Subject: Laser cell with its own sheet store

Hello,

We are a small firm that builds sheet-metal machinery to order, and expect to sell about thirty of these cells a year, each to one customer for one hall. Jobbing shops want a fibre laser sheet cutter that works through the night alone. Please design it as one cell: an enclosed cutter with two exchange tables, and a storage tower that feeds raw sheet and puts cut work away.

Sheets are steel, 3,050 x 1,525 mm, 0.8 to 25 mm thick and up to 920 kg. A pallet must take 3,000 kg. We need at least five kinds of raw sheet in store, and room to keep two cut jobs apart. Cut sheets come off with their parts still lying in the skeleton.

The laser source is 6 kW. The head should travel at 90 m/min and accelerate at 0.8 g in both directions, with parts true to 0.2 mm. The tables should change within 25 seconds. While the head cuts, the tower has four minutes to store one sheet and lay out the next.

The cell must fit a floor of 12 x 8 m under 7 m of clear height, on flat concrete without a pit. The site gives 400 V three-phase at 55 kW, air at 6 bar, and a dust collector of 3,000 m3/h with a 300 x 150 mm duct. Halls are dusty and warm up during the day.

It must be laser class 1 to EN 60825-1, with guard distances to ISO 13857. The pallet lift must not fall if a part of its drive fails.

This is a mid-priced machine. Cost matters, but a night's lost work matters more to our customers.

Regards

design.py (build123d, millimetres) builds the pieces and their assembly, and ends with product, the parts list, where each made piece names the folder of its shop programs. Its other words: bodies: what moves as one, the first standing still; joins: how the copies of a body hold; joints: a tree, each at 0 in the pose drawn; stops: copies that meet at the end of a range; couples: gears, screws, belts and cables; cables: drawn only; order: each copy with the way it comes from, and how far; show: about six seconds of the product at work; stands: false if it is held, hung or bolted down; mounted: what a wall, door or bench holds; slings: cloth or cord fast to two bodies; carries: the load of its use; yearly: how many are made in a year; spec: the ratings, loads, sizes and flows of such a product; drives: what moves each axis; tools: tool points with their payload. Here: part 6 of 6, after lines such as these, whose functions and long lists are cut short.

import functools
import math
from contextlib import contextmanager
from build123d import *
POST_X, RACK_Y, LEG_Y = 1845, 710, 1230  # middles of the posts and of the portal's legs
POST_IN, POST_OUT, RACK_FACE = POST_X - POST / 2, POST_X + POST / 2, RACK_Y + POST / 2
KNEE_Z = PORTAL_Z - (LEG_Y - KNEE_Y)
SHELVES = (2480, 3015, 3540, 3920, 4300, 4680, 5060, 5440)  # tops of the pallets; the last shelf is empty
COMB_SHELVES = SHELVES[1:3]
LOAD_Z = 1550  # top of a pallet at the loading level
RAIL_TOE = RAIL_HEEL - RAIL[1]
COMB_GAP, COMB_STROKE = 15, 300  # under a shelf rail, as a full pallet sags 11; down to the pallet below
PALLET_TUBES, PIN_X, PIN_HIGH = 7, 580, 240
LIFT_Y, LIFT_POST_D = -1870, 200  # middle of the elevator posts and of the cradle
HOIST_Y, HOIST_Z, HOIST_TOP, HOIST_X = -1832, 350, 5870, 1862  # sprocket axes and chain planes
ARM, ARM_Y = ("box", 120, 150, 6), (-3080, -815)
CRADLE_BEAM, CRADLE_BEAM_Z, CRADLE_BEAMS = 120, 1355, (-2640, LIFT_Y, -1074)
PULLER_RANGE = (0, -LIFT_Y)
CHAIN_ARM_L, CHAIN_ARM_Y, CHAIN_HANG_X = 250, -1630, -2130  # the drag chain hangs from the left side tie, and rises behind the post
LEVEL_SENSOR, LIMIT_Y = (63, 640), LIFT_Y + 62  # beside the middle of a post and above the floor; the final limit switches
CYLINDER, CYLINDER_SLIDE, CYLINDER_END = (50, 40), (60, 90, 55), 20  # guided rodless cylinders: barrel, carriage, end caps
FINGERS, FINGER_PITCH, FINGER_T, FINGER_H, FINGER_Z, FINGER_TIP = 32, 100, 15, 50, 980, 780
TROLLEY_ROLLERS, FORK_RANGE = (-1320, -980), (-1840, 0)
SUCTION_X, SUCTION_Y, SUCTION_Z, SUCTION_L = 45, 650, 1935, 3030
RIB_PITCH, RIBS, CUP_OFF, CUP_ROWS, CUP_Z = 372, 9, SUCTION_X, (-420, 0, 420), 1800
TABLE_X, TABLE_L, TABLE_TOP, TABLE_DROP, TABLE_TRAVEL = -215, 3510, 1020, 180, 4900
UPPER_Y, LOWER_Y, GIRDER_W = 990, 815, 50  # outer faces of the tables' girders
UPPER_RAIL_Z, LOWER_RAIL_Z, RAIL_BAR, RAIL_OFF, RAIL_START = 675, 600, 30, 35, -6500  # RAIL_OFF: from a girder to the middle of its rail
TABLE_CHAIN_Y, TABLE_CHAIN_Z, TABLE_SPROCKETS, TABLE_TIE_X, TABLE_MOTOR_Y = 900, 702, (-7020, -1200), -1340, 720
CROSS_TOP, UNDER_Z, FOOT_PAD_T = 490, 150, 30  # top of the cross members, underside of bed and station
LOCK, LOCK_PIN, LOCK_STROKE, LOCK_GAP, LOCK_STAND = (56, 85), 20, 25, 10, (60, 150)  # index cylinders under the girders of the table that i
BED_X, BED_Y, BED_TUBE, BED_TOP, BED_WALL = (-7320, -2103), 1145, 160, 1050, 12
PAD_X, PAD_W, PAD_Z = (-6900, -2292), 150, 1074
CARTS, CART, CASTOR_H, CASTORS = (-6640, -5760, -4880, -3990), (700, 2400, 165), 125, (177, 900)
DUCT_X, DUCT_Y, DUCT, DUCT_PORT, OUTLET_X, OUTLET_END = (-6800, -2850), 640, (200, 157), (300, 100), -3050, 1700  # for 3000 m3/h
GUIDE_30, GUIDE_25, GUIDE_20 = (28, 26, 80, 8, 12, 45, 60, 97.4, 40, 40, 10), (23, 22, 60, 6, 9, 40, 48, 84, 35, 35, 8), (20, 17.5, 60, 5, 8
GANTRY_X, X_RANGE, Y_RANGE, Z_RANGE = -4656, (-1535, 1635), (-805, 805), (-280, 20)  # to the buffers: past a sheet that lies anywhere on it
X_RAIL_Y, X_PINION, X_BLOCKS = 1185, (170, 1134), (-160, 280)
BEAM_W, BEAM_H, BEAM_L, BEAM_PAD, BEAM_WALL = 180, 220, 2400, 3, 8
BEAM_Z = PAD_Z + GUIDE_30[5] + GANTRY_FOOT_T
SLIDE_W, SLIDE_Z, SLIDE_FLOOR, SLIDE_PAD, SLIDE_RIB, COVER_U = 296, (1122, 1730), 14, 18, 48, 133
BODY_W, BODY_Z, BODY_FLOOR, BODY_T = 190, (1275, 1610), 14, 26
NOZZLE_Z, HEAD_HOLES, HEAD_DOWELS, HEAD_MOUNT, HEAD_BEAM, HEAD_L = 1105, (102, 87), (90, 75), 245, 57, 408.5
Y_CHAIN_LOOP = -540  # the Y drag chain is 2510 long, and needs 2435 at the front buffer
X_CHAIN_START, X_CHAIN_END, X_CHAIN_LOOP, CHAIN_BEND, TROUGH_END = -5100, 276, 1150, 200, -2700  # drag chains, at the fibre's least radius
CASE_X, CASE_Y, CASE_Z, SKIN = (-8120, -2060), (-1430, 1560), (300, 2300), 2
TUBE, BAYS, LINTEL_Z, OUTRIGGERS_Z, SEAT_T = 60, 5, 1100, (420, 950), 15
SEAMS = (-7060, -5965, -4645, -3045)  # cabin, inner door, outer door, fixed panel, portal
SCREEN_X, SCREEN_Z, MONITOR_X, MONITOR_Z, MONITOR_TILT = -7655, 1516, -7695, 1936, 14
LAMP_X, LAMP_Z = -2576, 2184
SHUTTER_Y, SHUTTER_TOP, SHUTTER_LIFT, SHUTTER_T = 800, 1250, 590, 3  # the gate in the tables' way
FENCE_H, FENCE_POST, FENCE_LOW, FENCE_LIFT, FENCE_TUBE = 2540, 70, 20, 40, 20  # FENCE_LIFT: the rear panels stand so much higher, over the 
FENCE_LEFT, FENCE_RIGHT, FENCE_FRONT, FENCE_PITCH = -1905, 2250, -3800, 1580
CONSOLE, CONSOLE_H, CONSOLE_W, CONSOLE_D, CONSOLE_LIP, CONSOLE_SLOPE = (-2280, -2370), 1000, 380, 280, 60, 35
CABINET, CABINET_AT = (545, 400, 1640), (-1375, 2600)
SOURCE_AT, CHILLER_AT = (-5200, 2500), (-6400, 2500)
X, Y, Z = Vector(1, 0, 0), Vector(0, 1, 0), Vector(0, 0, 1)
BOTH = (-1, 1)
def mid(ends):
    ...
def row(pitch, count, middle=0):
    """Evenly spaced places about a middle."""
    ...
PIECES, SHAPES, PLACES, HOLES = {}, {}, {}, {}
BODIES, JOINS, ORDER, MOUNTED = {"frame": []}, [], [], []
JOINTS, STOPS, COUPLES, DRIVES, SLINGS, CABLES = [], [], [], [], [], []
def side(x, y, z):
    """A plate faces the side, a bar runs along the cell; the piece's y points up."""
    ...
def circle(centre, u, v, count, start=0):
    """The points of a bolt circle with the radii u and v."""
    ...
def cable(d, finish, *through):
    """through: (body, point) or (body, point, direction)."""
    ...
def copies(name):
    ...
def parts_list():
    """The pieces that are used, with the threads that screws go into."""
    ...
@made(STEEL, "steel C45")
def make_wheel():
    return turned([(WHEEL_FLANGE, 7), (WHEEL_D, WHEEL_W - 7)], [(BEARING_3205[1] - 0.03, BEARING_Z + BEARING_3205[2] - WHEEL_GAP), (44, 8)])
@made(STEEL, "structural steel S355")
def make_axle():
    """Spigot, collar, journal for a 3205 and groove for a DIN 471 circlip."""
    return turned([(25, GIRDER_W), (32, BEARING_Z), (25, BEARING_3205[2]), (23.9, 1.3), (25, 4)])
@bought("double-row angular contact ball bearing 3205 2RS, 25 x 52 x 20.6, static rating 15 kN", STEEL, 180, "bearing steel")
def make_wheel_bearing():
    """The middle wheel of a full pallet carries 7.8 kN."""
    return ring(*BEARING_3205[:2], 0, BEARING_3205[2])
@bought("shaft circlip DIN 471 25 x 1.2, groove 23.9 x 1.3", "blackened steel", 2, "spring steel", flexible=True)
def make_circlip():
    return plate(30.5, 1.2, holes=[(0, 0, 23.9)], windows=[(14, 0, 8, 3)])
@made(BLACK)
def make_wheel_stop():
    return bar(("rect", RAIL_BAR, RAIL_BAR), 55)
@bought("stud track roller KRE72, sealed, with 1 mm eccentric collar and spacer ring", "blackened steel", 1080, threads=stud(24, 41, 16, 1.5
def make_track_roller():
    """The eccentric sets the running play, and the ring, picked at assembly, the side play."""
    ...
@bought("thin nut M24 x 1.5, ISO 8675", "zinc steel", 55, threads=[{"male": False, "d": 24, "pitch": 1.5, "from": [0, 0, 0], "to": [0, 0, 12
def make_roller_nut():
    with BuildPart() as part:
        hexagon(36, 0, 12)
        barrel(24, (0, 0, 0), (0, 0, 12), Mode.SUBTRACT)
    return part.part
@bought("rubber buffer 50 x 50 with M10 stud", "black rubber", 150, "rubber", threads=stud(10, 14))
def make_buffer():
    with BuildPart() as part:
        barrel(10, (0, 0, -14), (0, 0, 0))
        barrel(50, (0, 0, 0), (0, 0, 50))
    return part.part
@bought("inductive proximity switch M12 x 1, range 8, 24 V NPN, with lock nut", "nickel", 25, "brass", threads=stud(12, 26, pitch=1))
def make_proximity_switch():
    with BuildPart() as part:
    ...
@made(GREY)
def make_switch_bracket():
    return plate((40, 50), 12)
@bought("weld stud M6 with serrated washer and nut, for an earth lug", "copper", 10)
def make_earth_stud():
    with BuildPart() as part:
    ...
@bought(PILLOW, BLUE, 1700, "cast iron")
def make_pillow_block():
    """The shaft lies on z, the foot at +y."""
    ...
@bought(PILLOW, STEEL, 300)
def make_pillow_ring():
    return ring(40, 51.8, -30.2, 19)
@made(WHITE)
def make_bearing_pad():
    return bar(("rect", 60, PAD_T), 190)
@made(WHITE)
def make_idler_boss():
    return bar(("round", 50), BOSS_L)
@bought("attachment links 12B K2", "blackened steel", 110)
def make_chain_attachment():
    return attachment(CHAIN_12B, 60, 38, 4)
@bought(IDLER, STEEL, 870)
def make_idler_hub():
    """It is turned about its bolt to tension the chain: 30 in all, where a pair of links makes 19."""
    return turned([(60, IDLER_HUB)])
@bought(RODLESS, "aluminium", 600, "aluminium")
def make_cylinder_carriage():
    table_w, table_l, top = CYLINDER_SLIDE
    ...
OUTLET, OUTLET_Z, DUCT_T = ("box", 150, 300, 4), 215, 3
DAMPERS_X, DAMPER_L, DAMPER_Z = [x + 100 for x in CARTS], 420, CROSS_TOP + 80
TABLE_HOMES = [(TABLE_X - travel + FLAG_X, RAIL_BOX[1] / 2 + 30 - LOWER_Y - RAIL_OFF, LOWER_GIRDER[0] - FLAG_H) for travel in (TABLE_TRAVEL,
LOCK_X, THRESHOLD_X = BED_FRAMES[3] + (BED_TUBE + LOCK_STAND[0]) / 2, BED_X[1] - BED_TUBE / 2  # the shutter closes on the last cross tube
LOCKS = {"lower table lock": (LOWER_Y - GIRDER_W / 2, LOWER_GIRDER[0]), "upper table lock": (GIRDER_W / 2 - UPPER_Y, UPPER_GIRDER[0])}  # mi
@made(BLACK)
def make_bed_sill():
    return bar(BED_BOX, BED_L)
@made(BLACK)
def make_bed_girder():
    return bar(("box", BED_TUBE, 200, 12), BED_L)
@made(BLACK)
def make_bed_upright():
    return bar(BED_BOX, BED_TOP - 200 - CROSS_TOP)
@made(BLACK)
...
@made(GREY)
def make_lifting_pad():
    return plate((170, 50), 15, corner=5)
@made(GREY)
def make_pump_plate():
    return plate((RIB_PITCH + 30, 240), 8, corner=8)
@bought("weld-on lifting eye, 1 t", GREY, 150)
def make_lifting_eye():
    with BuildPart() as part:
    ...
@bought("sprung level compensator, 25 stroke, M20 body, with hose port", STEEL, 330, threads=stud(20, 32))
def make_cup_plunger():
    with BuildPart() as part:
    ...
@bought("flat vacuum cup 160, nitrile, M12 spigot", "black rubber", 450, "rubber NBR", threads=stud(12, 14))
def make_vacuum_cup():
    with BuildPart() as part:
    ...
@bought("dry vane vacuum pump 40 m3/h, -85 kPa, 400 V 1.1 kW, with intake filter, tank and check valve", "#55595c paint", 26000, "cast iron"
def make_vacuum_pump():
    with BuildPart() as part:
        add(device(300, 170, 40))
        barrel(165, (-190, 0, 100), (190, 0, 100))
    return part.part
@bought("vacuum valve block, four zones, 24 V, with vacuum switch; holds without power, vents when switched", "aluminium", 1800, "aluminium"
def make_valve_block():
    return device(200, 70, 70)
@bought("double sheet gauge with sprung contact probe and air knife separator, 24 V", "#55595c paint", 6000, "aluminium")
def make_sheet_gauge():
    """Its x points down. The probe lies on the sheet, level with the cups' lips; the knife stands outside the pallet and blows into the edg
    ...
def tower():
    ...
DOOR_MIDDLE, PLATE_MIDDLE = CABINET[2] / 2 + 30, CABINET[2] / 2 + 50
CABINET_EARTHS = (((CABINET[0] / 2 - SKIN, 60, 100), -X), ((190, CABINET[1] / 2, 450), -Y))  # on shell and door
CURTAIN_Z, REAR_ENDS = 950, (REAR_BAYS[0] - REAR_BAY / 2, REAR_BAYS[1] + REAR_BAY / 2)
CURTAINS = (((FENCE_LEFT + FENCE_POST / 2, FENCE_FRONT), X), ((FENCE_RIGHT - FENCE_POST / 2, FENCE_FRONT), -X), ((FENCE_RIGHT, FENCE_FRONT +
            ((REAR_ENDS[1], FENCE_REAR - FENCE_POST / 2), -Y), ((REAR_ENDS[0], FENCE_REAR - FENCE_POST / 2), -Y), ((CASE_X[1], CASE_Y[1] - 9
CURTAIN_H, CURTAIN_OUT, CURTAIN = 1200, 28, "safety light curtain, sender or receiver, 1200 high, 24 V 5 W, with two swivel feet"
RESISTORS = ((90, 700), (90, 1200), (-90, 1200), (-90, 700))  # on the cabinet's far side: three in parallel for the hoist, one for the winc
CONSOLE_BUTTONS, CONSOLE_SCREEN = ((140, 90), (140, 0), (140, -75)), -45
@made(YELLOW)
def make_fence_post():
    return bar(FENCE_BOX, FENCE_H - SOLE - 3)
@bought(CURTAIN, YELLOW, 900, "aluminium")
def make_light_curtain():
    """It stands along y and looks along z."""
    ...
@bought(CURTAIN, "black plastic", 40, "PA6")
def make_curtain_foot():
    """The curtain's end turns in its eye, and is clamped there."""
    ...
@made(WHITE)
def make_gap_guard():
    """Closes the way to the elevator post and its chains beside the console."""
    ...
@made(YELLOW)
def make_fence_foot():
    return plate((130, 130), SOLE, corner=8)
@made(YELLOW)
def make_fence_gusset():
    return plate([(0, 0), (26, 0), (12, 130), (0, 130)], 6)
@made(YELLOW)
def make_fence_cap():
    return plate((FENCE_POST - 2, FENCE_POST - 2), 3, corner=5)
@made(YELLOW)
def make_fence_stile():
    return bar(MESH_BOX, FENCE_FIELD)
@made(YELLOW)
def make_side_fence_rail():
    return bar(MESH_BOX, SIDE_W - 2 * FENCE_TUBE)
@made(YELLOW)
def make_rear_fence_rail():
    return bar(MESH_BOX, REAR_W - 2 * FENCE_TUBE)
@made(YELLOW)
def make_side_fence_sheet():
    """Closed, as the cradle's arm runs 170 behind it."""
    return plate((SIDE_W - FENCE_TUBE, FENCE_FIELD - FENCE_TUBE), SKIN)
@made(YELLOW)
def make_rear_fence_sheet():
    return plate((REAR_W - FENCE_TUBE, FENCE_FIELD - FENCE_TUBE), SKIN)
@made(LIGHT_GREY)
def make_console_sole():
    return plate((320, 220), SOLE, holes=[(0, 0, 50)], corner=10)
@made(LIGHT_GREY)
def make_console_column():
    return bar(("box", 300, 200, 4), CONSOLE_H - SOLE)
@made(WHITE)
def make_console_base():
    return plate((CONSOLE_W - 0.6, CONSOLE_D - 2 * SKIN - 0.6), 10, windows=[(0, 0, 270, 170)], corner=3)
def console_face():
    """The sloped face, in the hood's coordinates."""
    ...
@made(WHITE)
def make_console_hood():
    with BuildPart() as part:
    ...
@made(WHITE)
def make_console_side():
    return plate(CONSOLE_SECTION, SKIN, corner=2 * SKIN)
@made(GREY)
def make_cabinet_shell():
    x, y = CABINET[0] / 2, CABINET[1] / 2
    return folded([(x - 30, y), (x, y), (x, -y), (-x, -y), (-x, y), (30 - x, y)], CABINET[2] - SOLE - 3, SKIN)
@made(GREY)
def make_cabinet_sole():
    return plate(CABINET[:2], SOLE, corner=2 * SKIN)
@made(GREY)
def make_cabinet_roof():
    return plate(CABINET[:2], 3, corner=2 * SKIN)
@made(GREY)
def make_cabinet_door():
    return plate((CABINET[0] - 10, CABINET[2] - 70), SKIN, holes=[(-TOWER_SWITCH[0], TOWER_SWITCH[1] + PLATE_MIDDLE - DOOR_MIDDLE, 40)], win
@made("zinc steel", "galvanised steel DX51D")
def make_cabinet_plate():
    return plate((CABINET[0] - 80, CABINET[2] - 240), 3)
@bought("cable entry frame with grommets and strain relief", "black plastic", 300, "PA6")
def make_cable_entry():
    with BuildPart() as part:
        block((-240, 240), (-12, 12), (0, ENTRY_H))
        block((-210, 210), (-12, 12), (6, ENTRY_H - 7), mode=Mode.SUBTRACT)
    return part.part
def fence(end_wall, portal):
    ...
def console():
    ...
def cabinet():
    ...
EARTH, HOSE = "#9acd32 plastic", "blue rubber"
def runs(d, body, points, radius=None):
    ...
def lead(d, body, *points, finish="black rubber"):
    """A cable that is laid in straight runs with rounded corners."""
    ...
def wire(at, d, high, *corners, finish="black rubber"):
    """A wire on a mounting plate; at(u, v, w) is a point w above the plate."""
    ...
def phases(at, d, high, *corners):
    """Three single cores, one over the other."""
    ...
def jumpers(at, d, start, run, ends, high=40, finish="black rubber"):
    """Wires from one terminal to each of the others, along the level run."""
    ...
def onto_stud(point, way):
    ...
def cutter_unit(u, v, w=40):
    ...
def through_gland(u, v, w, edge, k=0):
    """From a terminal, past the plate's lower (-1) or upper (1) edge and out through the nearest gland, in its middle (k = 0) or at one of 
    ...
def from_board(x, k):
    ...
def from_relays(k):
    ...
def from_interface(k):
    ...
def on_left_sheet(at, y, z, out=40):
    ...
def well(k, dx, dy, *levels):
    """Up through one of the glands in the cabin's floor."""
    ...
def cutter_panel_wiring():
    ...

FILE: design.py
def cutter_cables():
    unit, (well_x, *_), aisle = cutter_unit, well(0, 0, 0, 0)[0], BOX_BACK + 160
    cutter_panel_wiring()
    lead(32, "frame", (well_x + 150, 2900, 17), *well(2, 0, 0, 17, 1980), unit(-1000, 680, -260), unit(-520, 680, -260), unit(-520, 680, 55), unit(-520, 480, 55))  # supply, 5 x 35 mm2
    for s, (x, y), d, terminal in zip(BOTH, (SOURCE_AT, CHILLER_AT), (22, 16), ((CONTACTORS[0], 340, 100), (-400, 360, 60))):  # source, 5 x 10 mm2, and chiller
        lane = GLANDS[3][0] + s * 14
        lead(d, "frame", (x, y - 475, 200), (x, y - 565, 150), (x - 300, 1720 + s * 18, 12), (well_x + 400, 1720 + s * 18, 12), *well(0, s * 18, 0, 12, 620), unit(-1000, -680, -240 - s * 14), unit(lane, -680, -240 - s * 14),
             unit(lane, -680, terminal[2]), unit(lane, 235 + s * 12, terminal[2]), unit(terminal[0], 235 + s * 12, terminal[2]), unit(*terminal))
    controls = ((SOURCE_AT, 10, from_interface(1)),  # emission enable, modulation and power to the source, and its alarm
                (SOURCE_AT, 7, [unit(175, 350, 80), unit(175, 300, 80), *through_gland(215, 260, 80, -1, 1)]),  # its interlock, in two channels
                (CHILLER_AT, 6, from_interface(2)))  # the chiller's flow and temperature alarms
    for off, ((x, y), d, start) in zip((-12, 0, 12), controls):
        lead(d, "frame", *start, (aisle, 900 + off, 600), *well(0, off, 22, 600, 6), (well_x + 400, 1770 + off, 6), (x - 400, 1770 + off, 6), (x - 120 + 3 * off, y - 565, 350), (x - 120 + 3 * off, y - 475, 400), finish="grey rubber")
    for z in (300, 400):
        lead(25, "frame", (CHILLER_AT[0] + 325, CHILLER_AT[1], z), (SOURCE_AT[0] - 280, SOURCE_AT[1], z), finish=HOSE)  # cooling water, out and back
    lead(14, "frame", *through_gland(-20, -45, 120, -1), (BED_X[0] - 250, 453, TABLE_CHAIN_Z), (BED_X[0], 453, TABLE_CHAIN_Z))  # table motor
    bed_lines(aisle)
    for k, y in zip((3, 4), (-80, -50)):  # the gas solenoids from the relays, the proportional valve from the laser interface
        lead(6, "frame", *(from_relays, from_interface)[k - 3](k), (aisle, GAS_AT[0] + y - 300, 700), on_left_sheet(GAS_AT, y, -400), on_left_sheet(GAS_AT, y, -60))
    for y in (40, 80):
        lead(12, "frame", (well_x + 140 + y, 2900, 7), *well(1, -12, 0.75 * y - 45, 7, 700), on_left_sheet(GAS_AT, y, -400), on_left_sheet(GAS_AT, y, -60), finish=HOSE)  # oxygen and nitrogen
    lead(5, "frame", *from_relays(4), (BOX_BACK + 60, OILER_AT[0] + 40, 660), (BOX_BACK + 60, OILER_AT[0] + 40, OILER_AT[1] - 115))  # oiler
    lead(8, "frame", *from_interface(5), (aisle, VALVES_AT[0] - 200, 660), on_left_sheet(VALVES_AT, -25, -250), on_left_sheet(VALVES_AT, -25, -90), finish="green rubber")  # fieldbus and 24 V to the valve terminal
    for start, x, z in (((450, 490, 50, 1, 1), SCREEN_X, SCREEN_Z), ((480, 490, 50, 1, 4), MONITOR_X, MONITOR_Z), ((170, 450, 30, 1, 1), SCREEN_X + 12, SCREEN_Z)):  # two screens, and the stop button
        lead(8, "frame", *through_gland(*start), (x, FRAME_FACE + 110, z), (x, FRAME_FACE + 30, z), (x, CASE_Y[0], z))
    behind = FRAME_FACE + TUBE + 30
    lead(6, "frame", *from_relays(5), (SEAMS[0] - 400, behind + 30, 1200), (SEAMS[0] - 200, behind, 2190), (LAMP_X - 200, behind, 2190), (LAMP_X, FRAME_FACE, LAMP_Z - 50), (LAMP_X, CASE_Y[0], LAMP_Z - 50))
    inner, outer, gate = (Vector(point) for point in (*DOOR_SWITCHES, SHUTTER_SWITCH))
    for k, last in enumerate(([inner + move for move in ((-15, 80, -25), (-15, 13, -25))], [outer + move for move in ((-120, 70, -85), (-65, 0, -90), (-65, 0, 0), (-65, 0, 12), (-30, 0, 12))],
                              [(gate.X - 200, behind + 15, 2205), (gate.X - 20, gate.Y, 2205), gate + (-20, 0, 13)]), 2):
        lead(6, "frame", *through_gland(160, 450, 60, 1, k), (SEAMS[0] - 200, behind + 15, 2205), *last)  # switches of the doors and the shutter
    x, y = CABINET_AT
    for off, start, (u, w) in ((-8, (320, 490, 50, 1), (170, 60)), (8, (145, 450, 85, 1, 5), (-55, 85))):  # PC to PLC, and safety relay to safety relay
        lead(10, "frame", *through_gland(*start), (BED_X[0] - 100, 1440 + off, 700), (CASE_X[1] - 300, LINK_HOLE[0] + off, LINK_HOLE[1]), (CASE_X[1] + 60, LINK_HOLE[0] + off, LINK_HOLE[1]), (CASE_X[1] + 250, 1550 + off, 20),
             (x - 530 + off, 1900, 8), (x - 530 + off, y + 290, 8), (x - 100 + off, y + 290, 34), (x - 100 + off, y + 93, 34), cabinet_unit(u, 190, 230), cabinet_unit(u, 190, w), cabinet_unit(u, 250, w))
    gantry_cables()


def bed_lines(aisle):
    """None lies bare under the cut: they run under the duct's shield, or outside the lower rails."""
    z, end, outside = CROSS_TOP + 6, BED_X[0] - 100, LOWER_Y + RAIL_OFF + 40
    for k, (pole, (x, y, top)) in enumerate(zip((-60, -53), TABLE_HOMES)):
        lane = -outside - 10 * k
        lead(5, "frame", *from_board(pole, 1 + 3 * k), (end, lane, 500), (x - 100, lane, z), (x, lane, z - 50), (x, y, z - 50), (x, y, top - 55))  # table switches
    air = [(well(1, 0, 0, 0)[0][0] + 250, 2900, 6), *well(1, 18, 12, 6, 520)]
    lead(10, "frame", *air, (end, 470, 500), (DUCT_X[0], 470, z), (DAMPERS_X[-1], 470, z), finish=HOSE)  # compressed air
    lead(10, "frame", *air, on_left_sheet(VALVES_AT, 25, -250), on_left_sheet(VALVES_AT, 25, -90), finish=HOSE)
    lead(8, "frame", *from_relays(1), (end, 100, 500), (DUCT_X[0], 485, z), (DAMPERS_X[-1], 485, z))
    for x in DAMPERS_X:
        lead(10, "frame", (x, 470, z), (x + 180, 450, z), (x + 180, 450, DAMPER_Z), (x + 180, DUCT_Y - DUCT[0] / 2 - 30, DAMPER_Z), finish=HOSE)  # air and coil lead of each damper
    for k, (y, under) in enumerate(LOCKS.values()):  # twin hose and switch lead of each lock
        lane, port = (DUCT_Y + DUCT[0] / 2 + 12, -outside - 26)[k], under - LOCK_GAP - LOCK[1] / 2
        lead(10, "frame", on_left_sheet(VALVES_AT, 20 * k - 10, 0, 70), (aisle, VALVES_AT[0] + 20 * k - 10, VALVES_AT[1]), (end, lane, 520), (DUCT_X[0], lane, z),
             (LOCK_X - 200, lane, z), (LOCK_X - 90, y, port), (LOCK_X - 22, y, port), finish=HOSE)
    for s in BOTH:  # and of the shutter's cylinders, under the roof
        port = Vector(CORNERS_X[1] - TUBE / 2 - 20, s * SHUTTER_Y, SHUTTER_TOP - 50 + SHUTTER_LIFT + CYLINDER_SLIDE[1] / 2 + CYLINDER_END)
        lead(10, "frame", on_left_sheet(VALVES_AT, 20 * s, 90), on_left_sheet(VALVES_AT, 20 * s, 2215 - VALVES_AT[1]), (port.X, VALVES_AT[0] + 20 * s, 2215), (port.X, port.Y, 2215), port, finish=HOSE)


def gantry_cables():
    """Each line runs in one length along the trough and through the drag chains."""
    g, unit, low, high = Vector(GANTRY_X, 0, 0), cutter_unit, OUTRIGGERS_Z[1] + TUBE / 2 + 33, BEAM_Z + BEAM_H + 41
    beam_x, lane, lying = SLIDE_BACK - BODY_BACK - BODY_T - HEAD_BEAM, X_CHAIN_END - CHAIN_BEND, BEAM_Z + BEAM_H + 24
    trough = [(BED_X[0], TROUGH_Y, low), (X_CHAIN_START - 50, TROUGH_Y, low)]
    x_chain = [("frame", (X_CHAIN_START, TROUGH_Y, low), X), ("X", g + (X_CHAIN_LOOP, TROUGH_Y, low), X), ("X", g + (X_CHAIN_LOOP + CHAIN_BEND, TROUGH_Y, (low + high) / 2), Z),
               ("X", g + (X_CHAIN_LOOP, TROUGH_Y, high), -X), ("X", g + (X_CHAIN_END, TROUGH_Y, high), -X)]
    onto_beam = ("X", g + (lane, TROUGH_Y - CHAIN_BEND, high - 10), -Y)
    y_chain = [("X", g + (lane, 900, lying), -Y), ("Y", g + (lane, Y_CHAIN_LOOP, lying), -Y), ("Y", g + (lane, Y_CHAIN_LOOP - CHAIN_BEND, lying + CHAIN_BEND), Z),
               ("Y", g + (lane, Y_CHAIN_LOOP, lying + 2 * CHAIN_BEND), Y), ("Y", g + (lane, -100, lying + 2 * CHAIN_BEND), Y)]
    cable(60, "black plastic", *x_chain)
    cable(45, "black plastic", *y_chain)
    on_slide = [onto_beam, *y_chain]
    motors = (runs(12, "X", (g + (230, TROUGH_Y, high), g + (180, 1300, 1404), g + (320, 1220, 1404), g + (320, X_PINION[1], 1404), g + (261, X_PINION[1], 1404))),
              [onto_beam, *runs(12, "X", (g + (lane, 1060, 1390), g + (112, 1000, 1385), g + (112, 900, 1350), g + (110, -950, 1350), g + (320, -1040, 1404), g + (320, -X_PINION[1], 1404), g + (261, -X_PINION[1], 1404)))],
              on_slide + runs(12, "Y", (g + (lane + 10, -30, 1785), g + (130, 0, 1740), g + (130, 0, 1645), g + (60, 0, 1645))),
              on_slide + runs(12, "Y", (g + (lane, 0, 1800), g + (0, 40, 1950), g + (SLIDE_BACK - SLIDE_RIB, 0, 1960), g + (SLIDE_BACK - SLIDE_RIB, 0, SLIDE_Z[1] + 156))))
    off_plate = [(BOX_BACK + 260, 600, 700), (BED_X[0] - 350, TROUGH_Y, low + 20)]
    for k, (u, last) in enumerate(zip(SERVO_DRIVES, motors)):
        cable(12, "black rubber", *runs(12, "frame", (*through_gland(u, -35, 90, -1, 3 + 3 * (k % 2)), *off_plate, *trough)), *x_chain, *last)
    oil = runs(6, "X", (g + (230, TROUGH_Y, high), g + (200, 1290, 1380), g + (X_BLOCKS[1], 1270, 1200), g + (X_BLOCKS[1], 1270, PAD_Z + 30), g + (X_BLOCKS[1], X_RAIL_Y + GUIDE_30[6] / 2, PAD_Z + 30)))
    cable(6, "clear", *runs(6, "frame", ((BOX_BACK + 90, OILER_AT[0] + 75, OILER_AT[1]), (BOX_BACK + 90, OILER_AT[0] + 300, OILER_AT[1]), *off_plate, *trough)), *x_chain, *oil)
    x, y = SOURCE_AT
    fibre = [(x + 100, y - 475, 500), (x + 100, 1590, 500), (x + 100, 1590, 8), (well(1, 0, 0, 0)[0][0], 1650, 8), *well(1, 4, -20, 8, low)]
    x, y = CHILLER_AT
    water = [(x + 100, y - 475, 300), (x + 100, 1660, 8), (well(1, 0, 0, 0)[0][0] + 100, 1680, 8), *well(1, 20, -8, 8, low)]  # a twin hose, out and back
    gas = [on_left_sheet(GAS_AT, 0, 0, 90), on_left_sheet(GAS_AT, 0, 0, 250), off_plate[-1]]
    focus = [unit(300, 310, 60), unit(300, 230, 90), *through_gland(190, 200, 90, -1, 4), *off_plate]  # focus motor and height sensor
    top = HEAD_CENTRE + 85
    for d, start, off, end, finish in ((10, fibre, (0, 0), NOZZLE_Z + HEAD_L, "yellow rubber"), (10, gas, (0, 32), top, HOSE), (8, focus, (0, -32), top, "black rubber"), (12, water, (-34, 0), top, HOSE)):
        x, y = beam_x + off[0], off[1]
        cable(d, finish, *runs(d, "frame", (*start, *trough), CHAIN_BEND if start is fibre else None), *x_chain, *on_slide, ("Y", g + (lane, 100, lying + 3 * CHAIN_BEND - 40), Z),
              ("Y", g + ((lane + x) / 2, 50 + y, 2160), (-1, -0.3, 0)), ("Y", g + (x, y, 1950), -Z), ("Z", g + (x, y, end + 1), -Z))


def cabinet_unit(u, v, w=40):
    return (CABINET_AT[0] - u, CABINET_AT[1] + SKIN - CABINET[1] / 2 + LUG_L + 3 + w, PLATE_MIDDLE + v)


def cabinet_wiring():
    unit, inverters, (first, second, pump) = cabinet_unit, row(140, 3), row(80, 3, 70)
    phases(unit, 9, 30, (-130, 460), (-130, 410), (222, 410), (222, -225), (200, -225), (200, -260))  # main switch to breakers, 16 mm2
    for u in (first, pump):
        phases(unit, 9, 58, (170, -260), (170, -205), (236, -205), (236, 650), (u, 650), (u, 600))  # breakers to contactors
    phases(unit, 9, 88, (first, 480), (first, 445), (first + 40, 445), (first + 40, 635), (second, 635), (second, 600))  # the two in series
    jumpers(unit, 10, (second, 480), 175, [(u + 30, 125) for u in inverters], 100)  # 400 V to the inverters, 4 x 2.5 mm2 each
    phases(unit, 9, 100, (second + 15, 480), (second + 15, 175), (70, 140), (70, -180))  # and to the hoist drive
    wire(unit, 6, 55, (130, -260), (130, -150), (-75, -150), (-75, 390), (-140, 390), (-140, 362))  # 400 V to the 24 V supply
    jumpers(unit, 5, (-140, 238), 205, [(-40, 250), (30, 250)], 22, "blue rubber")  # 24 V to safety relay and PLC
    jumpers(unit, 4, (-40, 350), 430, [(first - 15, 480), (second - 15, 480)], 110, "red rubber")  # contactor coils
    wire(unit, 4, 60, (pump + 15, 350), (pump + 15, 480), finish="red rubber")  # the PLC starts the pump
    jumpers(unit, 6, (195, 250), 155, [*[(u - 25, 125) for u in inverters], (-70, -180)], 22, "green rubber")  # fieldbus
    lead(5, "frame", unit(-165, 238, 90), unit(-165, 195, 90), unit(-165, 195, 235), unit(-110, -380, 235), unit(-60, -420, 305), unit(-60, -495, 305), finish="blue rubber")  # fan
    for point, way in CABINET_EARTHS:
        lead(6, "frame", unit(-160, -400, 20), unit(-160, -400, 120), *onto_stud(Vector(point) + CABINET_AT, way), finish=EARTH)

def tower_cables():
    (x, y), unit = CABINET_AT, cabinet_unit

    def from_cabinet(k, u, v, w=58):
        """From a unit's lower face, out through the entry frame and along the floor past the rear fence."""
        return [unit(u, v, w), unit(u, v - 65, w), unit(u, v - 65, 230), (x + 25 * k, y + 93, 150), (x + 25 * k, y + 93, 33), (x + 25 * k, y + 420 - 25 * k, 33),
                (x + 520 - 25 * k, y + 420 - 25 * k, 16), (x + 520 - 25 * k, 1700, 16)]
    cabinet_wiring()
    lead(25, "frame", (x - 200, y + 900, 14), (x - 150, y + 300, 33), (x - 150, y + 60, 33), (x - 160, y + 95, 1300), unit(-130, 730, 200), unit(-130, 730, 50), unit(-130, 620, 50))  # supply, with its earth core
    lead(10, "frame", *from_cabinet(-1, -160, -550, 14), (-1560, 1450, 14), (-1600, TOWER_EARTH[1], TOWER_EARTH[2] - 40), *onto_stud(TOWER_EARTH, X), finish=EARTH)
    lead(22, "frame", *from_cabinet(0, 0, -500), (-500, 0, 14), (-450, -2100, 14), (-250, -2250, 480), (-51, -2247, 440))  # hoist motor, brake and encoder
    wall, high = x - CABINET[0] / 2 - 45, resistor[1]
    (rear, low), (_, top), (ahead, _) = RESISTORS[:3]
    lead(10, "frame", (wall, y + rear, low + high / 2), (wall, y + rear, top - high / 2))
    lead(10, "frame", (wall, y + rear - 75, top), (wall, y + ahead + 75, top))
    for k, (off, z), terminal in zip((0, 1), RESISTORS[::3], ((-60, -500), (165, -65))):  # braking resistors of hoist and winch, with their thermal switches
        lead(14 - 4 * k, "frame", *from_cabinet(-2 - k, *terminal)[:5], (x - 50 - 25 * k, y + 330 + 20 * k, 60), (wall, y + 330 + 20 * k, 60), (wall, y + off, 200), (wall, y + off, z - high / 2))
    leg = [(-POST_IN + 200, 1450, 14), (-POST_IN + 25, LEG_Y + 20, 400), (-POST_IN + 25, LEG_Y, KNEE_Z), (-POST_IN + 25, 1000, 1750), (-POST_IN + 25, 980, 2330), (-1500, 980, 2330)]
    lead(16, "frame", *from_cabinet(1, 140, -65), *leg, (-1500, 600, 2330), (-1450, -250, 2340), (-1000, -420, 2340), (-717, -380, WINCH_Z + 20), (-717, -301, WINCH_Z))  # winch
    ribs_x, air = row(RIB_PITCH, RIBS, SUCTION_X), [(x + 700, y + 900, 6), (x + 700, 1700, 6)]
    pump_x, gauge_x = mid(ribs_x[5:7]), mid(ribs_x[-2:])
    to_gauge = ((pump_x + 190, 100, 2130), (gauge_x - 350, 0, 2030), (gauge_x - 20, -600, 2030), (gauge_x + 40, -712, 2010), (gauge_x + 40, -715, 1966))
    for k, (d, finish, start, last) in enumerate(((14, "black rubber", from_cabinet(2, 150, 480, 100), ((pump_x - 90, -20, 2100), (pump_x, -60, 2068), (pump_x, -128, 2068))),  # pump
                                                  (10, "black rubber", from_cabinet(7, 130, 250), ((pump_x - 200, 210, 2020), (pump_x - 100, 210, 2020))),  # valves and vacuum switch
                                                  (10, HOSE, air, to_gauge))):  # compressed air for the air knife
        # Each comes down in a coil of four turns, 1800 long or more, which opens to 1220 at the bottom of the stroke.
        turns = circle((60, 420, 0), X * (70 + 17 * k), Y * (70 + 17 * k), 4, -90)
        coil = [("frame" if n < 8 else "suction", turns[n % 4] + Z * (2290 - 16 * n), turns[(n + 1) % 4] - turns[(n - 1) % 4] - Z * 16) for n in range(17)]
        cable(d, finish, *runs(d, "frame", (*start, *leg, (-1400, 500, 2320), (-150, turns[0].Y, 2320))), *coil, *runs(d, "suction", ((280, turns[0].Y - 30, 2034), *last)))
    lead(12, "suction", (pump_x + 47, 175, 2010), (pump_x + 47, 0, 2030), (pump_x + 47, -128, 2068), finish=HOSE)  # from the valves to the pump
    lead(6, "suction", (pump_x + 100, 210, 2020), (gauge_x - 350, 0, 2000), (gauge_x - 57, -600, 2010), (gauge_x, -710, 2000), (gauge_x, -710, 1966))  # sheet gauge
    for rib_x in ribs_x[1::2]:
        lead(10, "suction", (pump_x, 245, 2010), (pump_x, 560, 2010), *[(rib_x - CUP_OFF + 11, cup_y, 1997) for cup_y in (560, *reversed(CUP_ROWS))], finish=HOSE)  # vacuum, with a tee at each cup
    limit, valves = Vector(SUCTION_LIMIT) - Y * 55, Vector(COMB_VALVES) + Y * 40
    lead(5, "frame", *from_cabinet(7, 145, 250), *leg, (-1400, 500, 2320), (limit.X - 70, limit.Y - 50, 2320), limit + (-70, -50, 0), limit - Y * 50, limit)  # top limit of the suction lift
    for d, start, off, finish in ((8, from_cabinet(7, 160, 250), -40, "green rubber"), (10, air, -10, HOSE)):  # fieldbus and air to the combs' valves
        lead(d, "frame", *start, *leg, (valves.X + off, valves.Y, 2330), valves + (off, 0, 40), finish=finish)
    for s in BOTH:
        for off, top in zip((0, 14), COMB_SHELVES):  # twin hose and switch lead of each cylinder, behind the shelf rails
            rise, z = s * (POST_IN - 10), top - COMB_CARRIAGE
            lead(10, "frame", valves + (30 + off, 0, 40), (valves.X + 30 + off, valves.Y, 2280), (valves.X + 30 + off, 600 - off, 2280), (rise, 600 - off, 2280), (rise, off - 590, 2280), (rise, off - 590, z), (rise, CYLINDER[0] / 2 - RACK_Y, z), finish=HOSE)
    post, arm_x, chain_y = -POST_OUT - 45, -RAIL_TOE - ARM[1] - CHAIN_ARM_L + 15, CHAIN_ARM_Y

    def up_pedestal(s):
        return [(s * (POST_IN - 10), LIFT_Y + 220, 30), (s * (POST_IN - 10), LIFT_Y + 220, 540), (s * (POST_IN - 13), LIFT_Y + 110, 540)]
    for s in BOTH:  # level sensors and the contacts of the safety catches
        floor = (*from_cabinet(3, 110, 250), (s * 1560, 1550, 6), (s * 1560, -1600, 6))
        sensor_y = LIFT_Y + s * LEVEL_SENSOR[0]
        lead(6, "frame", *floor, *up_pedestal(s), (s * (POST_IN - 45), sensor_y, 540), (s * (POST_IN - 45), sensor_y, LEVEL_SENSOR[1] - 35))
        lead(6, "frame", *from_cabinet(5, -20, 250), *floor[-2:], (s * (POST_OUT + 60), -1600, 6), (s * (POST_OUT + 60), -1650, HOIST_Z), (s * (POST_OUT + 60), HOIST_Y + 98, HOIST_Z))
    low, high = Vector(FINAL_LIMITS[0]) - Z * 55, Vector(FINAL_LIMITS[1]) + Z * 55
    for last in ((*up_pedestal(-1), (low.X, LIFT_Y + 110, low.Z - 100), low - Z * 100, low), ((post, -1600, 6), (post, -1700, 560), (-POST_OUT - 8, -1780, 760), (-POST_OUT - 8, -1780, high.Z + 40), (-POST_OUT - 8, -1700, high.Z + 40), (high.X, -1700, high.Z + 40), high + Z * 40, high)):
        lead(5, "frame", *from_cabinet(3, 120, 250), (-1560, 1550, 6), (-1560, -1600, 6), *last)  # final limits of the elevator
    bend = (arm_x - CHAIN_HANG_X) / 2
    chain = [("frame", (CHAIN_HANG_X, chain_y, 3060), -Z), ("elevator", (CHAIN_HANG_X, chain_y, 560 + bend), -Z), ("elevator", (CHAIN_HANG_X + bend, chain_y, 560), X), ("elevator", (arm_x, chain_y, 560 + bend), Z), ("elevator", (arm_x, chain_y, 1200), Z)]
    cable(70, "#d5d7d8 plastic", *chain)
    beam_y = LIFT_Y + CRADLE_BEAM / 2 + 10

    def to_cradle(d, u, v, off, *last):
        """From the cabinet up the post, through the drag chain and under the cradle's arm."""
        up = (*from_cabinet(3, u, v), (-1580, 1550, 16), (-1580, -1550, 16), (post - 60, -1560, 60), (post, LIFT_Y + 150, 700), (post, LIFT_Y, 3070), (CHAIN_HANG_X, chain_y - 50, 3070))
        along = ((arm_x, chain_y, 1230), (arm_x, chain_y + off, 1305), (-1565, chain_y + off, 1305), *last)
        cable(d, "grey rubber", *runs(d, "frame", up), ("frame", (CHAIN_HANG_X, chain_y, 3020), -Z), *chain[1:], *runs(d, "elevator", along))

    def on_beam(off):
        return (-1565, chain_y + off, CRADLE_BEAM_Z), (-1430, beam_y + off, CRADLE_BEAM_Z), (110, beam_y + off, CRADLE_BEAM_Z), (195 + off, -1700, 1250)
    to_cradle(12, -140, -65, 0, *on_beam(0), (195, -1500, 1300), (195, -1200, 1300), (460, -1160, 1280), (460, PULLER_Y, 1280), (460, PULLER_Y, CRADLE_BEAM_Z - 207), (241, PULLER_Y, CRADLE_BEAM_Z - 207))  # puller motor
    to_cradle(12, 0, -65, 15, *on_beam(15), (195, -1400, FORK_SHAFT_Z), (195, CRADLE_BEAMS[2] - 226, FORK_SHAFT_Z))  # fork motor
    pallet_switch, fork_switch, under_beam = Vector(PALLET_HOME) - Y * 55, Vector(FORK_HOME) + Z * 55, [(-1570, v, 1285) for v in (-1750, -2720)]
    to_cradle(5, 90, 250, 25, *under_beam, pallet_switch + (-10, -25, -90), pallet_switch - Y * 25, pallet_switch)
    to_cradle(5, 100, 250, 25, *under_beam, (-1450, -2715, 1370), fork_switch + (-50, 15, 30), fork_switch + Z * 30, fork_switch)
    face = Pos(*CONSOLE, 0) * side(0, 0, CONSOLE_H) * console_face()
    for u, point, behind in ((60, (CONSOLE_SCREEN, 0), 0), *[(-40, point, SKIN + 45) for point in CONSOLE_BUTTONS]):  # console screen and buttons
        lead(6, "frame", *from_cabinet(4, u, 250), (-1615, 1500, 6), (-1615, -1490, 6), (CONSOLE[0], -1490, 6), (CONSOLE[0], CONSOLE[1] + 160, 40), (CONSOLE[0], CONSOLE[1] + 60, 42), (CONSOLE[0], CONSOLE[1], 300),
             (CONSOLE[0], CONSOLE[1], CONSOLE_H + 25), *[(face * Pos(*point, -behind - back)).position for back in (20, 0)])
    plug_z = CURTAIN_Z - CURTAIN_H / 2 - 12
    for s, fence_x in zip(BOTH, (FENCE_LEFT, FENCE_RIGHT)):
        inner = fence_x - s * (FENCE_POST / 2 + CURTAIN_OUT)
        lead(6, "frame", *from_cabinet(5, -30, 250), (s * 1595, 1500, 4), (s * 1595, -2130, 4), (inner, -2130, 4), (inner, -2150, 40), (inner, -2190, 395),
             (fence_x - s * 20, FENCE_FRONT + FENCE_PITCH - 120, 395), (fence_x - s * 20, FENCE_FRONT + 120, 395), (inner, FENCE_FRONT + 40, 280), (inner, FENCE_FRONT, 290), (inner, FENCE_FRONT, plug_z))  # front light curtain
    for point, way in CURTAINS[2:]:
        rise = [Vector(*point, z) + way * out for out, z in ((110, 4), (60, 60), (CURTAIN_OUT, 250), (CURTAIN_OUT, plug_z))]
        lead(6, "frame", *from_cabinet(6, -50, 250), (rise[0].X, 1600, 4), *rise)  # rear light curtains


# ================================================================ the cell

BASE = bed()
exchange(BASE, station(BASE))
HEAD, BEAM = gantry(BASE)
END_WALL, PORTAL = enclosure(BASE["walls"], BEAM)
for count, cart_x in enumerate(CARTS, 1):
    scrap_cart(f"cart {count}", cart_x)
FINGER = tower()
fence(END_WALL, PORTAL)
console()
cabinet()
cutter_cables()
tower_cables()

if __name__ == "__main__":
    assembly = Compound(children=[
        *copies("Wheel"),  # Wheel
        *copies("Axle"),  # Axle
        *copies("Wheel bearing"),  # Wheel bearing
        *copies("Circlip"),  # Circlip
        *copies("Wheel stop"),  # Wheel stop
        *copies("Track roller"),  # Track roller
        *copies("Roller nut"),  # Roller nut
        *copies("Buffer"),  # Buffer
        *copies("Proximity switch"),  # Proximity switch
        *copies("Switch bracket"),  # Switch bracket
        *copies("Earth stud"),  # Earth stud
        *copies("Pillow block"),  # Pillow block
        *copies("Pillow ring"),  # Pillow ring
        *copies("Bearing pad"),  # Bearing pad
        *copies("Idler boss"),  # Idler boss
        *copies("Chain attachment"),  # Chain attachment
        *copies("Idler hub"),  # Idler hub
        *copies("Cylinder carriage"),  # Cylinder carriage
        *copies("Bed sill"),  # Bed sill
        *copies("Bed girder"),  # Bed girder
        *copies("Bed upright"),  # Bed upright
        *copies("Bed stub"),  # Bed stub
        *copies("Bed cross tube"),  # Bed cross tube
        *copies("Slag hood"),  # Slag hood
        *copies("Slag chute"),  # Slag chute
        *copies("Duct shield"),  # Duct shield
        *copies("Lock stand"),  # Lock stand
        *copies("Lock cylinder"),  # Lock cylinder
        *copies("Lock pin"),  # Lock pin
        *copies("Bed wall"),  # Bed wall
        *copies("Front rail pad"),  # Front rail pad
        *copies("Rear rail pad"),  # Rear rail pad
        *copies("Bellows plate"),  # Bellows plate
        *copies("Foot pad"),  # Foot pad
        *copies("Machine mount"),  # Machine mount
        *copies("Rail ledge"),  # Rail ledge
        *copies("Bed rail box"),  # Bed rail box
        *copies("Bed rail"),  # Bed rail
        *copies("Fume duct"),  # Fume duct
        *copies("Duct lid"),  # Duct lid
        *copies("Duct end"),  # Duct end
        *copies("Duct drop"),  # Duct drop
        *copies("Duct outlet"),  # Duct outlet
        *copies("Damper"),  # Damper
        *copies("Table motor plate"),  # Table motor plate
        *copies("Table motor"),  # Table motor
        *copies("Table output"),  # Table output
        *copies("Table shaft"),  # Table shaft
        *copies("Table sprocket"),  # Table sprocket
        *copies("Table idler"),  # Table idler
        *copies("Table chain"),  # Table chain
        *copies("Cart pan"),  # Cart pan
        *copies("Castor"),  # Castor
        *copies("Cart drawbar"),  # Cart drawbar
        *copies("Cart grip"),  # Cart grip
        *copies("Station sill"),  # Station sill
        *copies("Station girder"),  # Station girder
        *copies("Station upright"),  # Station upright
        *copies("Station cross tube"),  # Station cross tube
        *copies("Station rail box"),  # Station rail box
        *copies("Station rail"),  # Station rail
        *copies("Idler plate"),  # Idler plate
        *copies("Station tie"),  # Station tie
        *copies("Left station cover"),  # Left station cover
        *copies("Right station cover"),  # Right station cover
        *copies("Station trim"),  # Station trim
        *copies("Leg cover"),  # Leg cover
        *copies("Upper girder"),  # Upper girder
        *copies("Lower girder"),  # Lower girder
        *copies("Upper girder cap"),  # Upper girder cap
        *copies("Lower girder cap"),  # Lower girder cap
        *copies("Upper deck tube"),  # Upper deck tube
        *copies("Lower deck tube"),  # Lower deck tube
        *copies("Slat strip"),  # Slat strip
        *copies("Slat"),  # Slat
        *copies("Wheel skirt"),  # Wheel skirt
        *copies("Switch flag"),  # Switch flag
        *copies("Upper tow plate"),  # Upper tow plate
        *copies("Lower tow plate"),  # Lower tow plate
        *copies("X rail"),  # X rail
        *copies("X block"),  # X block
        *copies("Y rail"),  # Y rail
        *copies("Y block"),  # Y block
        *copies("Z rail"),  # Z rail
        *copies("Z block"),  # Z block
        *copies("X rack"),  # X rack
        *copies("Y rack"),  # Y rack
        *copies("X motor"),  # X motor
        *copies("X motor shaft"),  # X motor shaft
        *copies("Y motor"),  # Y motor
        *copies("Y motor shaft"),  # Y motor shaft
        *copies("X bellows"),  # X bellows
        *copies("Y bellows"),  # Y bellows
        *copies("Pinion"),  # Pinion
        *copies("Rail buffer"),  # Rail buffer
        *copies("Beam"),  # Beam
        *copies("Front gantry foot"),  # Front gantry foot
        *copies("Rear gantry foot"),  # Rear gantry foot
        *copies("Bellows angle"),  # Bellows angle
        *copies("Chain bracket"),  # Chain bracket
        *copies("Y motor bracket"),  # Y motor bracket
        *copies("Y slide"),  # Y slide
        *copies("Z body"),  # Z body
        *copies("Ball screw"),  # Ball screw
        *copies("Ball nut"),  # Ball nut
        *copies("Nut housing"),  # Nut housing
        *copies("Screw bracket"),  # Screw bracket
        *copies("Bracket ring"),  # Bracket ring
        *copies("Screw support"),  # Screw support
        *copies("Support ring"),  # Support ring
        *copies("Screw coupling"),  # Screw coupling
        *copies("Z motor"),  # Z motor
        *copies("Z motor shaft"),  # Z motor shaft
        *copies("Cutting head"),  # Cutting head
        *copies("Dowel"),  # Dowel
        *copies("Beam dowel"),  # Beam dowel
        *copies("Z cover"),  # Z cover
        *copies("Door header"),  # Door header
        *copies("Door sill"),  # Door sill
        *copies("Door mullion"),  # Door mullion
        *copies("Cabin sill"),  # Cabin sill
        *copies("Front stud"),  # Front stud
        *copies("Wall stud"),  # Wall stud
        *copies("Front corner stud"),  # Front corner stud
        *copies("Rear corner stud"),  # Rear corner stud
        *copies("Rear frame rail"),  # Rear frame rail
        *copies("Rafter"),  # Rafter
        *copies("Front outrigger"),  # Front outrigger
        *copies("Rear outrigger"),  # Rear outrigger
        *copies("Outrigger plate"),  # Outrigger plate
        *copies("Panel lug"),  # Panel lug
        *copies("Shutter stud"),  # Shutter stud
        *copies("Electrics box"),  # Electrics box
        *copies("Shutter"),  # Shutter
        *copies("Shutter cylinder"),  # Shutter cylinder
        *copies("Chain trough"),  # Chain trough
        *copies("Roof sheet"),  # Roof sheet
        *copies("Rear sheet"),  # Rear sheet
        *copies("Left sheet"),  # Left sheet
        *copies("Electrics door"),  # Electrics door
        *copies("Door hinge"),  # Door hinge
        *copies("Right sheet"),  # Right sheet
        *copies("Rear floor"),  # Rear floor
        *copies("Cabin floor"),  # Cabin floor
        *copies("Cabin front"),  # Cabin front
        *copies("Portal front"),  # Portal front
        *copies("Fixed panel"),  # Fixed panel
        *copies("Service hatch"),  # Service hatch
        *copies("Keyboard shelf"),  # Keyboard shelf
        *copies("Left edge trim"),  # Left edge trim
        *copies("Right edge trim"),  # Right edge trim
        *copies("Left skirt"),  # Left skirt
        *copies("Right skirt"),  # Right skirt
        *copies("Inner door"),  # Inner door
        *copies("Outer door"),  # Outer door
        *copies("Door stile"),  # Door stile
        *copies("Door brush"),  # Door brush
        *copies("Inner facing"),  # Inner facing
        *copies("Outer facing"),  # Outer facing
        *copies("Fixed facing"),  # Fixed facing
        *copies("End facing"),  # End facing
        *copies("Window"),  # Window
        *copies("Cabin strip"),  # Cabin strip
        *copies("Door slider"),  # Door slider
        *copies("Inner door rail"),  # Inner door rail
        *copies("Outer door rail"),  # Outer door rail
        *copies("Door handle"),  # Door handle
        *copies("Operator panel"),  # Operator panel
        *copies("Touch screen"),  # Touch screen
        *copies("Camera monitor"),  # Camera monitor
        *copies("Monitor mount"),  # Monitor mount
        *copies("Status lamp"),  # Status lamp
        *copies("Stop button"),  # Stop button
        *copies("Stop button body"),  # Stop button body
        *copies("Halt button"),  # Halt button
        *copies("Halt button body"),  # Halt button body
        *copies("Start button"),  # Start button
        *copies("Hatch lock"),  # Hatch lock
        *copies("Hatch lock body"),  # Hatch lock body
        *copies("Cutter switch"),  # Cutter switch
        *copies("Tower switch"),  # Tower switch
        *copies("Breakers"),  # Breakers
        *copies("Earth bar"),  # Earth bar
        *copies("Contactor"),  # Contactor
        *copies("Power supply"),  # Power supply
        *copies("Safety relay"),  # Safety relay
        *copies("Servo drive"),  # Servo drive
        *copies("Inverter"),  # Inverter
        *copies("Hoist drive"),  # Hoist drive
        *copies("Industrial PC"),  # Industrial PC
        *copies("Tower PLC"),  # Tower PLC
        *copies("Gas valves"),  # Gas valves
        *copies("Oiler"),  # Oiler
        *copies("Filter fan"),  # Filter fan
        *copies("Door switch"),  # Door switch
        *copies("Relay module"),  # Relay module
        *copies("Laser interface"),  # Laser interface
        *copies("Valve terminal"),  # Valve terminal
        *copies("Braking resistor"),  # Braking resistor
        *copies("Console screen"),  # Console screen
        *copies("Switch actuator"),  # Switch actuator
        *copies("Input output board"),  # Input output board
        *copies("Board pillar"),  # Board pillar
        *copies("Electrics plate"),  # Electrics plate
        *copies("Cable gland"),  # Cable gland
        *copies("Grommet"),  # Grommet
        *copies("Laser source"),  # Laser source
        *copies("Chiller"),  # Chiller
        *copies("Anchor plate"),  # Anchor plate
        *copies("Foot plate"),  # Foot plate
        *copies("Levelling stud"),  # Levelling stud
        *copies("Foot gusset"),  # Foot gusset
        *copies("Portal leg"),  # Portal leg
        *copies("Portal knee"),  # Portal knee
        *copies("Portal beam"),  # Portal beam
        *copies("Portal tie"),  # Portal tie
        *copies("Tube cap"),  # Tube cap
        *copies("Front post"),  # Front post
        *copies("Rear post"),  # Rear post
        *copies("Middle post"),  # Middle post
        *copies("Post tie"),  # Post tie
        *copies("Cap plate"),  # Cap plate
        *copies("Guide mast"),  # Guide mast
        *copies("Shelf rail"),  # Shelf rail
        *copies("Shelf pad"),  # Shelf pad
        *copies("Post pad"),  # Post pad
        *copies("Comb"),  # Comb
        *copies("Comb bar"),  # Comb bar
        *copies("Comb hanger"),  # Comb hanger
        *copies("Comb cylinder"),  # Comb cylinder
        *copies("Wheel chock"),  # Wheel chock
        *copies("Rear channel"),  # Rear channel
        *copies("Rear upright"),  # Rear upright
        *copies("Rear brace"),  # Rear brace
        *copies("Top cross beam"),  # Top cross beam
        *copies("Top brace"),  # Top brace
        *copies("Brace gusset"),  # Brace gusset
        *copies("Top tie"),  # Top tie
        *copies("Top spreader"),  # Top spreader
        *copies("Head beam"),  # Head beam
        *copies("End plate"),  # End plate
        *copies("Lift beam"),  # Lift beam
        *copies("Side tie"),  # Side tie
        *copies("Tie stub"),  # Tie stub
        *copies("Tie cap"),  # Tie cap
        *copies("Pallet tube"),  # Pallet tube
        *copies("Pallet end"),  # Pallet end
        *copies("Pallet strap"),  # Pallet strap
        *copies("Pallet deck"),  # Pallet deck
        *copies("Pallet tab"),  # Pallet tab
        *copies("Pin socket"),  # Pin socket
        *copies("Sheet pin"),  # Sheet pin
        *copies("Pallet hook"),  # Pallet hook
        *copies("Pedestal cheek"),  # Pedestal cheek
        *copies("Pedestal front"),  # Pedestal front
        *copies("Post flange"),  # Post flange
        *copies("Elevator post"),  # Elevator post
        *copies("Guide strip"),  # Guide strip
        *copies("Inner head cheek"),  # Inner head cheek
        *copies("Outer head cheek"),  # Outer head cheek
        *copies("Head front"),  # Head front
        *copies("Head cap"),  # Head cap
        *copies("Head axle"),  # Head axle
        *copies("Axle flange"),  # Axle flange
        *copies("Buffer bracket"),  # Buffer bracket
        *copies("Hoist idler"),  # Hoist idler
        *copies("Hoist idler sleeve"),  # Hoist idler sleeve
        *copies("Hoist sprocket"),  # Hoist sprocket
        *copies("Hoist chain"),  # Hoist chain
        *copies("Flange bearing"),  # Flange bearing
        *copies("Flange bearing ring"),  # Flange bearing ring
        *copies("Safety catch"),  # Safety catch
        *copies("Catch hub"),  # Catch hub
        *copies("Level sensor"),  # Level sensor
        *copies("Hoist stub"),  # Hoist stub
        *copies("Hoist shaft"),  # Hoist shaft
        *copies("Coupling half"),  # Coupling half
        *copies("Hoist gearbox"),  # Hoist gearbox
        *copies("Hoist motor"),  # Hoist motor
        *copies("Hoist output"),  # Hoist output
        *copies("Gearbox sole"),  # Gearbox sole
        *copies("Gearbox stool"),  # Gearbox stool
        *copies("Cradle arm"),  # Cradle arm
        *copies("Arm cap"),  # Arm cap
        *copies("Cradle beam"),  # Cradle beam
        *copies("Chain arm"),  # Chain arm
        *copies("Carriage plate"),  # Carriage plate
        *copies("Roller boss"),  # Roller boss
        *copies("Roller guard"),  # Roller guard
        *copies("Chain hanger"),  # Chain hanger
        *copies("Hoist attachment"),  # Hoist attachment
        *copies("Slide pad"),  # Slide pad
        *copies("Fork track"),  # Fork track
        *copies("Track liner"),  # Track liner
        *copies("Track stop"),  # Track stop
        *copies("Torque plate"),  # Torque plate
        *copies("Puller sprocket"),  # Puller sprocket
        *copies("Fork sprocket"),  # Fork sprocket
        *copies("Puller idler"),  # Puller idler
        *copies("Fork idler"),  # Fork idler
        *copies("Puller chain"),  # Puller chain
        *copies("Fork chain"),  # Fork chain
        *copies("Cradle motor"),  # Cradle motor
        *copies("Cradle output"),  # Cradle output
        *copies("Puller shaft"),  # Puller shaft
        *copies("Fork shaft"),  # Fork shaft
        *copies("Puller dog"),  # Puller dog
        *copies("Dog plate"),  # Dog plate
        *copies("Dog rail"),  # Dog rail
        *copies("Carrier face"),  # Carrier face
        *copies("Carrier back"),  # Carrier back
        *copies("Carrier flat"),  # Carrier flat
        *copies("Trolley plate"),  # Trolley plate
        *copies("Chain anchor"),  # Chain anchor
        *copies("Fork finger"),  # Fork finger
        *copies("Winch beam"),  # Winch beam
        *copies("Winch plate"),  # Winch plate
        *copies("Sheave bracket"),  # Sheave bracket
        *copies("Sheave guard"),  # Sheave guard
        *copies("Winch motor"),  # Winch motor
        *copies("Winch output"),  # Winch output
        *copies("Short winch shaft"),  # Short winch shaft
        *copies("Long winch shaft"),  # Long winch shaft
        *copies("Drum"),  # Drum
        *copies("Rope clamp"),  # Rope clamp
        *copies("Sheave"),  # Sheave
        *copies("Sheave hub"),  # Sheave hub
        *copies("Suction beam"),  # Suction beam
        *copies("Suction rib"),  # Suction rib
        *copies("Rib cap"),  # Rib cap
        *copies("Cup bracket"),  # Cup bracket
        *copies("Suction stub"),  # Suction stub
        *copies("Suction yoke"),  # Suction yoke
        *copies("Mast plate"),  # Mast plate
        *copies("Lifting pad"),  # Lifting pad
        *copies("Pump plate"),  # Pump plate
        *copies("Lifting eye"),  # Lifting eye
        *copies("Cup plunger"),  # Cup plunger
        *copies("Vacuum cup"),  # Vacuum cup
        *copies("Vacuum pump"),  # Vacuum pump
        *copies("Valve block"),  # Valve block
        *copies("Sheet gauge"),  # Sheet gauge
        *copies("Fence post"),  # Fence post
        *copies("Light curtain"),  # Light curtain
        *copies("Curtain foot"),  # Curtain foot
        *copies("Gap guard"),  # Gap guard
        *copies("Fence foot"),  # Fence foot
        *copies("Fence gusset"),  # Fence gusset
        *copies("Fence cap"),  # Fence cap
        *copies("Fence stile"),  # Fence stile
        *copies("Side fence rail"),  # Side fence rail
        *copies("Rear fence rail"),  # Rear fence rail
        *copies("Side fence sheet"),  # Side fence sheet
        *copies("Rear fence sheet"),  # Rear fence sheet
        *copies("Console sole"),  # Console sole
        *copies("Console column"),  # Console column
        *copies("Console base"),  # Console base
        *copies("Console hood"),  # Console hood
        *copies("Console side"),  # Console side
        *copies("Cabinet shell"),  # Cabinet shell
        *copies("Cabinet sole"),  # Cabinet sole
        *copies("Cabinet roof"),  # Cabinet roof
        *copies("Cabinet door"),  # Cabinet door
        *copies("Cabinet plate"),  # Cabinet plate
        *copies("Cable entry"),  # Cable entry
        *copies("Tube plug 50x80"),  # Tube plug 50x80
        *copies("Rivet nut M5"),  # Rivet nut M5
        *copies("Cap screw M5x16"),  # Cap screw M5x16
        *copies("Button screw M5x16"),  # Button screw M5x16
        *copies("Cap screw M5x12"),  # Cap screw M5x12
        *copies("Tube plug 80x80"),  # Tube plug 80x80
        *copies("Tube plug 100x100"),  # Tube plug 100x100
        *copies("Cap screw M10x25"),  # Cap screw M10x25
        *copies("Button screw M5x10"),  # Button screw M5x10
        *copies("Key 12x40"),  # Key 12x40
        *copies("Set screw M8x16"),  # Set screw M8x16
        *copies("Bolt M16x60"),  # Bolt M16x60
        *copies("Cap screw M6x16"),  # Cap screw M6x16
        *copies("Cap screw M8x25"),  # Cap screw M8x25
        *copies("Cap screw M6x25"),  # Cap screw M6x25
        *copies("Set screw M5x8"),  # Set screw M5x8
        *copies("Cap screw M6x50"),  # Cap screw M6x50
        *copies("Tube plug 60x60"),  # Tube plug 60x60
        *copies("Cap screw M3x6"),  # Cap screw M3x6
        *copies("Button screw M6x16"),  # Button screw M6x16
        *copies("Anchor bolt M20x25"),  # Anchor bolt M20x25
        *copies("Nut M20"),  # Nut M20
        *copies("Bolt M12x30"),  # Bolt M12x30
        *copies("Bolt M16x30"),  # Bolt M16x30
        *copies("Tube plug 60x90"),  # Tube plug 60x90
        *copies("Key 12x63"),  # Key 12x63
        *copies("Set screw M8x8"),  # Set screw M8x8
        *copies("Bolt M16x100"),  # Bolt M16x100
        *copies("Key 22x125"),  # Key 22x125
        *copies("Key 22x80"),  # Key 22x80
        *copies("Bolt M16x40"),  # Bolt M16x40
        *copies("Nut M16"),  # Nut M16
        *copies("Cap screw M16x110"),  # Cap screw M16x110
        *copies("Anchor bolt M10x10"),  # Anchor bolt M10x10
        *copies("Tube plug 20x20"),  # Tube plug 20x20
    ])

product = {
    "name": "Fibre laser cutter with exchange tables and storage tower",
    "yearly": 30,
    "pieces": parts_list(),
    "bodies": BODIES,
    "joins": JOINS,
    "joints": JOINTS,
    "stops": STOPS,
    "couples": COUPLES,
    "drives": DRIVES,
    "slings": SLINGS,

    "tools": [
        {"on": HEAD, "at": [GANTRY_X + SLIDE_BACK - BODY_BACK - BODY_T - HEAD_BEAM, 0, NOZZLE_Z], "payload_kg": 1},
        {"on": "Suction rib-5", "at": [0, 0, CUP_Z], "payload_kg": 920},
        {"on": FINGER, "at": [0, 0, FINGER_Z + FINGER_H / 2], "payload_kg": 920},
        {"on": f"Pallet tube-{len(PLACES['Pallet tube']) - PALLET_TUBES // 2}", "at": [0, LIFT_Y, LOAD_Z], "payload_kg": 3000},
    ],
    "carries": [{"on": [f"Pallet tube-{len(PLACES['Pallet tube']) - k}" for k in range(PALLET_TUBES)], "newtons": 29400}],
    # Rails. Cutter: 400 V three-phase, 125 A at its main switch, then a breaker for each load. Contactor 1 feeds the source (20 kW); contactors 2 and 3, in series, the four
    #   servo drives (17 A peak each) and the table inverter (12 A peak); chiller (7 kW) and 24 V 20 A supply hang on their breakers alone. Tower: 400 V, 63 A, likewise:
    #   two contactors in series feed the hoist drive (50 A peak) and three inverters, the third the vacuum pump, which runs on at a stop; its own 24 V 20 A supply.
    #   Earth leads run from the bars to studs on the bed, the enclosure's frame, the tower, the cabinet and the two doors of the electrics; console, fence and sliding doors
    # Motors. X front and rear (1.3 kW, 14 A peak), Y (750 W, 9 A) and Z (400 W, 6 A, brake from its drive's output) with their encoders: one servo drive each, through
    #   the X and Y drag chains. Table (2.2 kW): inverter, 14 mm cable with brake and encoder cores. Hoist (11 kW, 45 A peak): hoist drive, 22 mm floor cable. Winch (3 kW):
    #   inverter, 16 mm cable up the rear leg. Puller and fork (1.1 kW): inverters, through the elevator's drag chain. Each drive works its motor's brake.
    #   Lowering returns up to 7 kW to the hoist drive and 2 kW to the winch inverter; their choppers burn it in the resistors on the cabinet's side.
    # Laser. The PC fires the source through the laser interface (enable, modulation, power), which also sets the proportional gas valve and reads the chiller's alarms.
    # 24 V. The I/O board reads the table switches, and its eight outputs work eight relays of 6 A: four dampers, two gas solenoids, oiler (0.8 A) and lamp. The PC feeds both
    #   screens, the focus motor and the height sensor. A valve terminal on the fieldbus works shutter and table locks and reads their reed switches; another, on the PLC's, the combs.
    #   The PLC reads the cradle's switches, both level sensors, the final limits of elevator and suction lift, vacuum switch and sheet gauge, drives the vacuum valves and
    #   serves the console; a 10 mm cable links it to the PC. Both fans run all the time.
    # Stop. The cutter's safety relay reads the panel's stop button and the switches of doors and shutter; the tower's reads the console's, the light curtains and the safety catches.
    #   A two-channel cable joins the two, so that either button or any curtain stops the whole cell: the source's interlock opens at once, the drives brake, and after 0.5 s
    #   the contactors of source and drives drop and the brakes close. An open shutter only opens the interlock.
    "cables": CABLES,
    "order": ORDER,
    "stands": False,
    "mounted": MOUNTED,
    "show": [
        {"move": {"elevator": 60, "Z": -255, "X": -1200, "Y": -600}, "seconds": 0.4},  # the fork lifts the cut sheet, while the head cuts the next
        {"move": {"fork": FORK_RANGE[0], "X": 1200}, "seconds": 0.6},
        {"move": {"elevator": 0, "Y": 600}, "seconds": 0.3},
        {"move": {"puller": PULLER_RANGE[1], "X": -300}, "seconds": 0.6},
        {"move": {"suction": LOAD_Z + 5 - CUP_Z, "Y": 0}, "seconds": 0.3},  # the cups take a new sheet
        {"move": {"suction": 0, "X": 600}, "seconds": 0.3},
        {"move": {"puller": 0, "Y": -400}, "seconds": 0.5},
        {"move": {"suction": TABLE_TOP + 5 - CUP_Z, "elevator": STRIP_AT + 225}, "seconds": 0.6},  # they lay it on the table
        {"move": {"suction": 0, "fork": 0, "X": 0}, "seconds": 0.5},  # the cut sheet goes in over the pins of a pallet
        {"move": {"elevator": STRIP_AT, "Y": 0}, "seconds": 0.2},
        {"move": {"lower comb": -COMB_STROKE, "Z": 0}, "seconds": 0.2},
        {"move": {"fork": FORK_RANGE[0], "lower table lock": -LOCK_STROKE}, "seconds": 0.5},  # and is stripped off
        {"move": {"lower comb": 0, "shutter": SHUTTER_LIFT, "elevator": SHELVES[-1] - LOAD_Z + 2}, "seconds": 0.7},
        {"move": {"upper table": -TABLE_TRAVEL, "puller": PULLER_RANGE[1]}, "seconds": 0.9},  # the tables change, and the pallet goes back on its shelf
        {"move": {"shutter": 0, "upper table lock": LOCK_STROKE}, "seconds": 0.3},
    ],
    "spec": {"grams": 15_500_000, "volts": 400, "watts": 55_000,
             "flows": [{"of": "air", "in": [DAMPERS_X[0], DUCT_Y - 80, DAMPER_Z], "out": [OUTLET_X, OUTLET_END - 20, OUTLET_Z], "bore": 120}]},
}
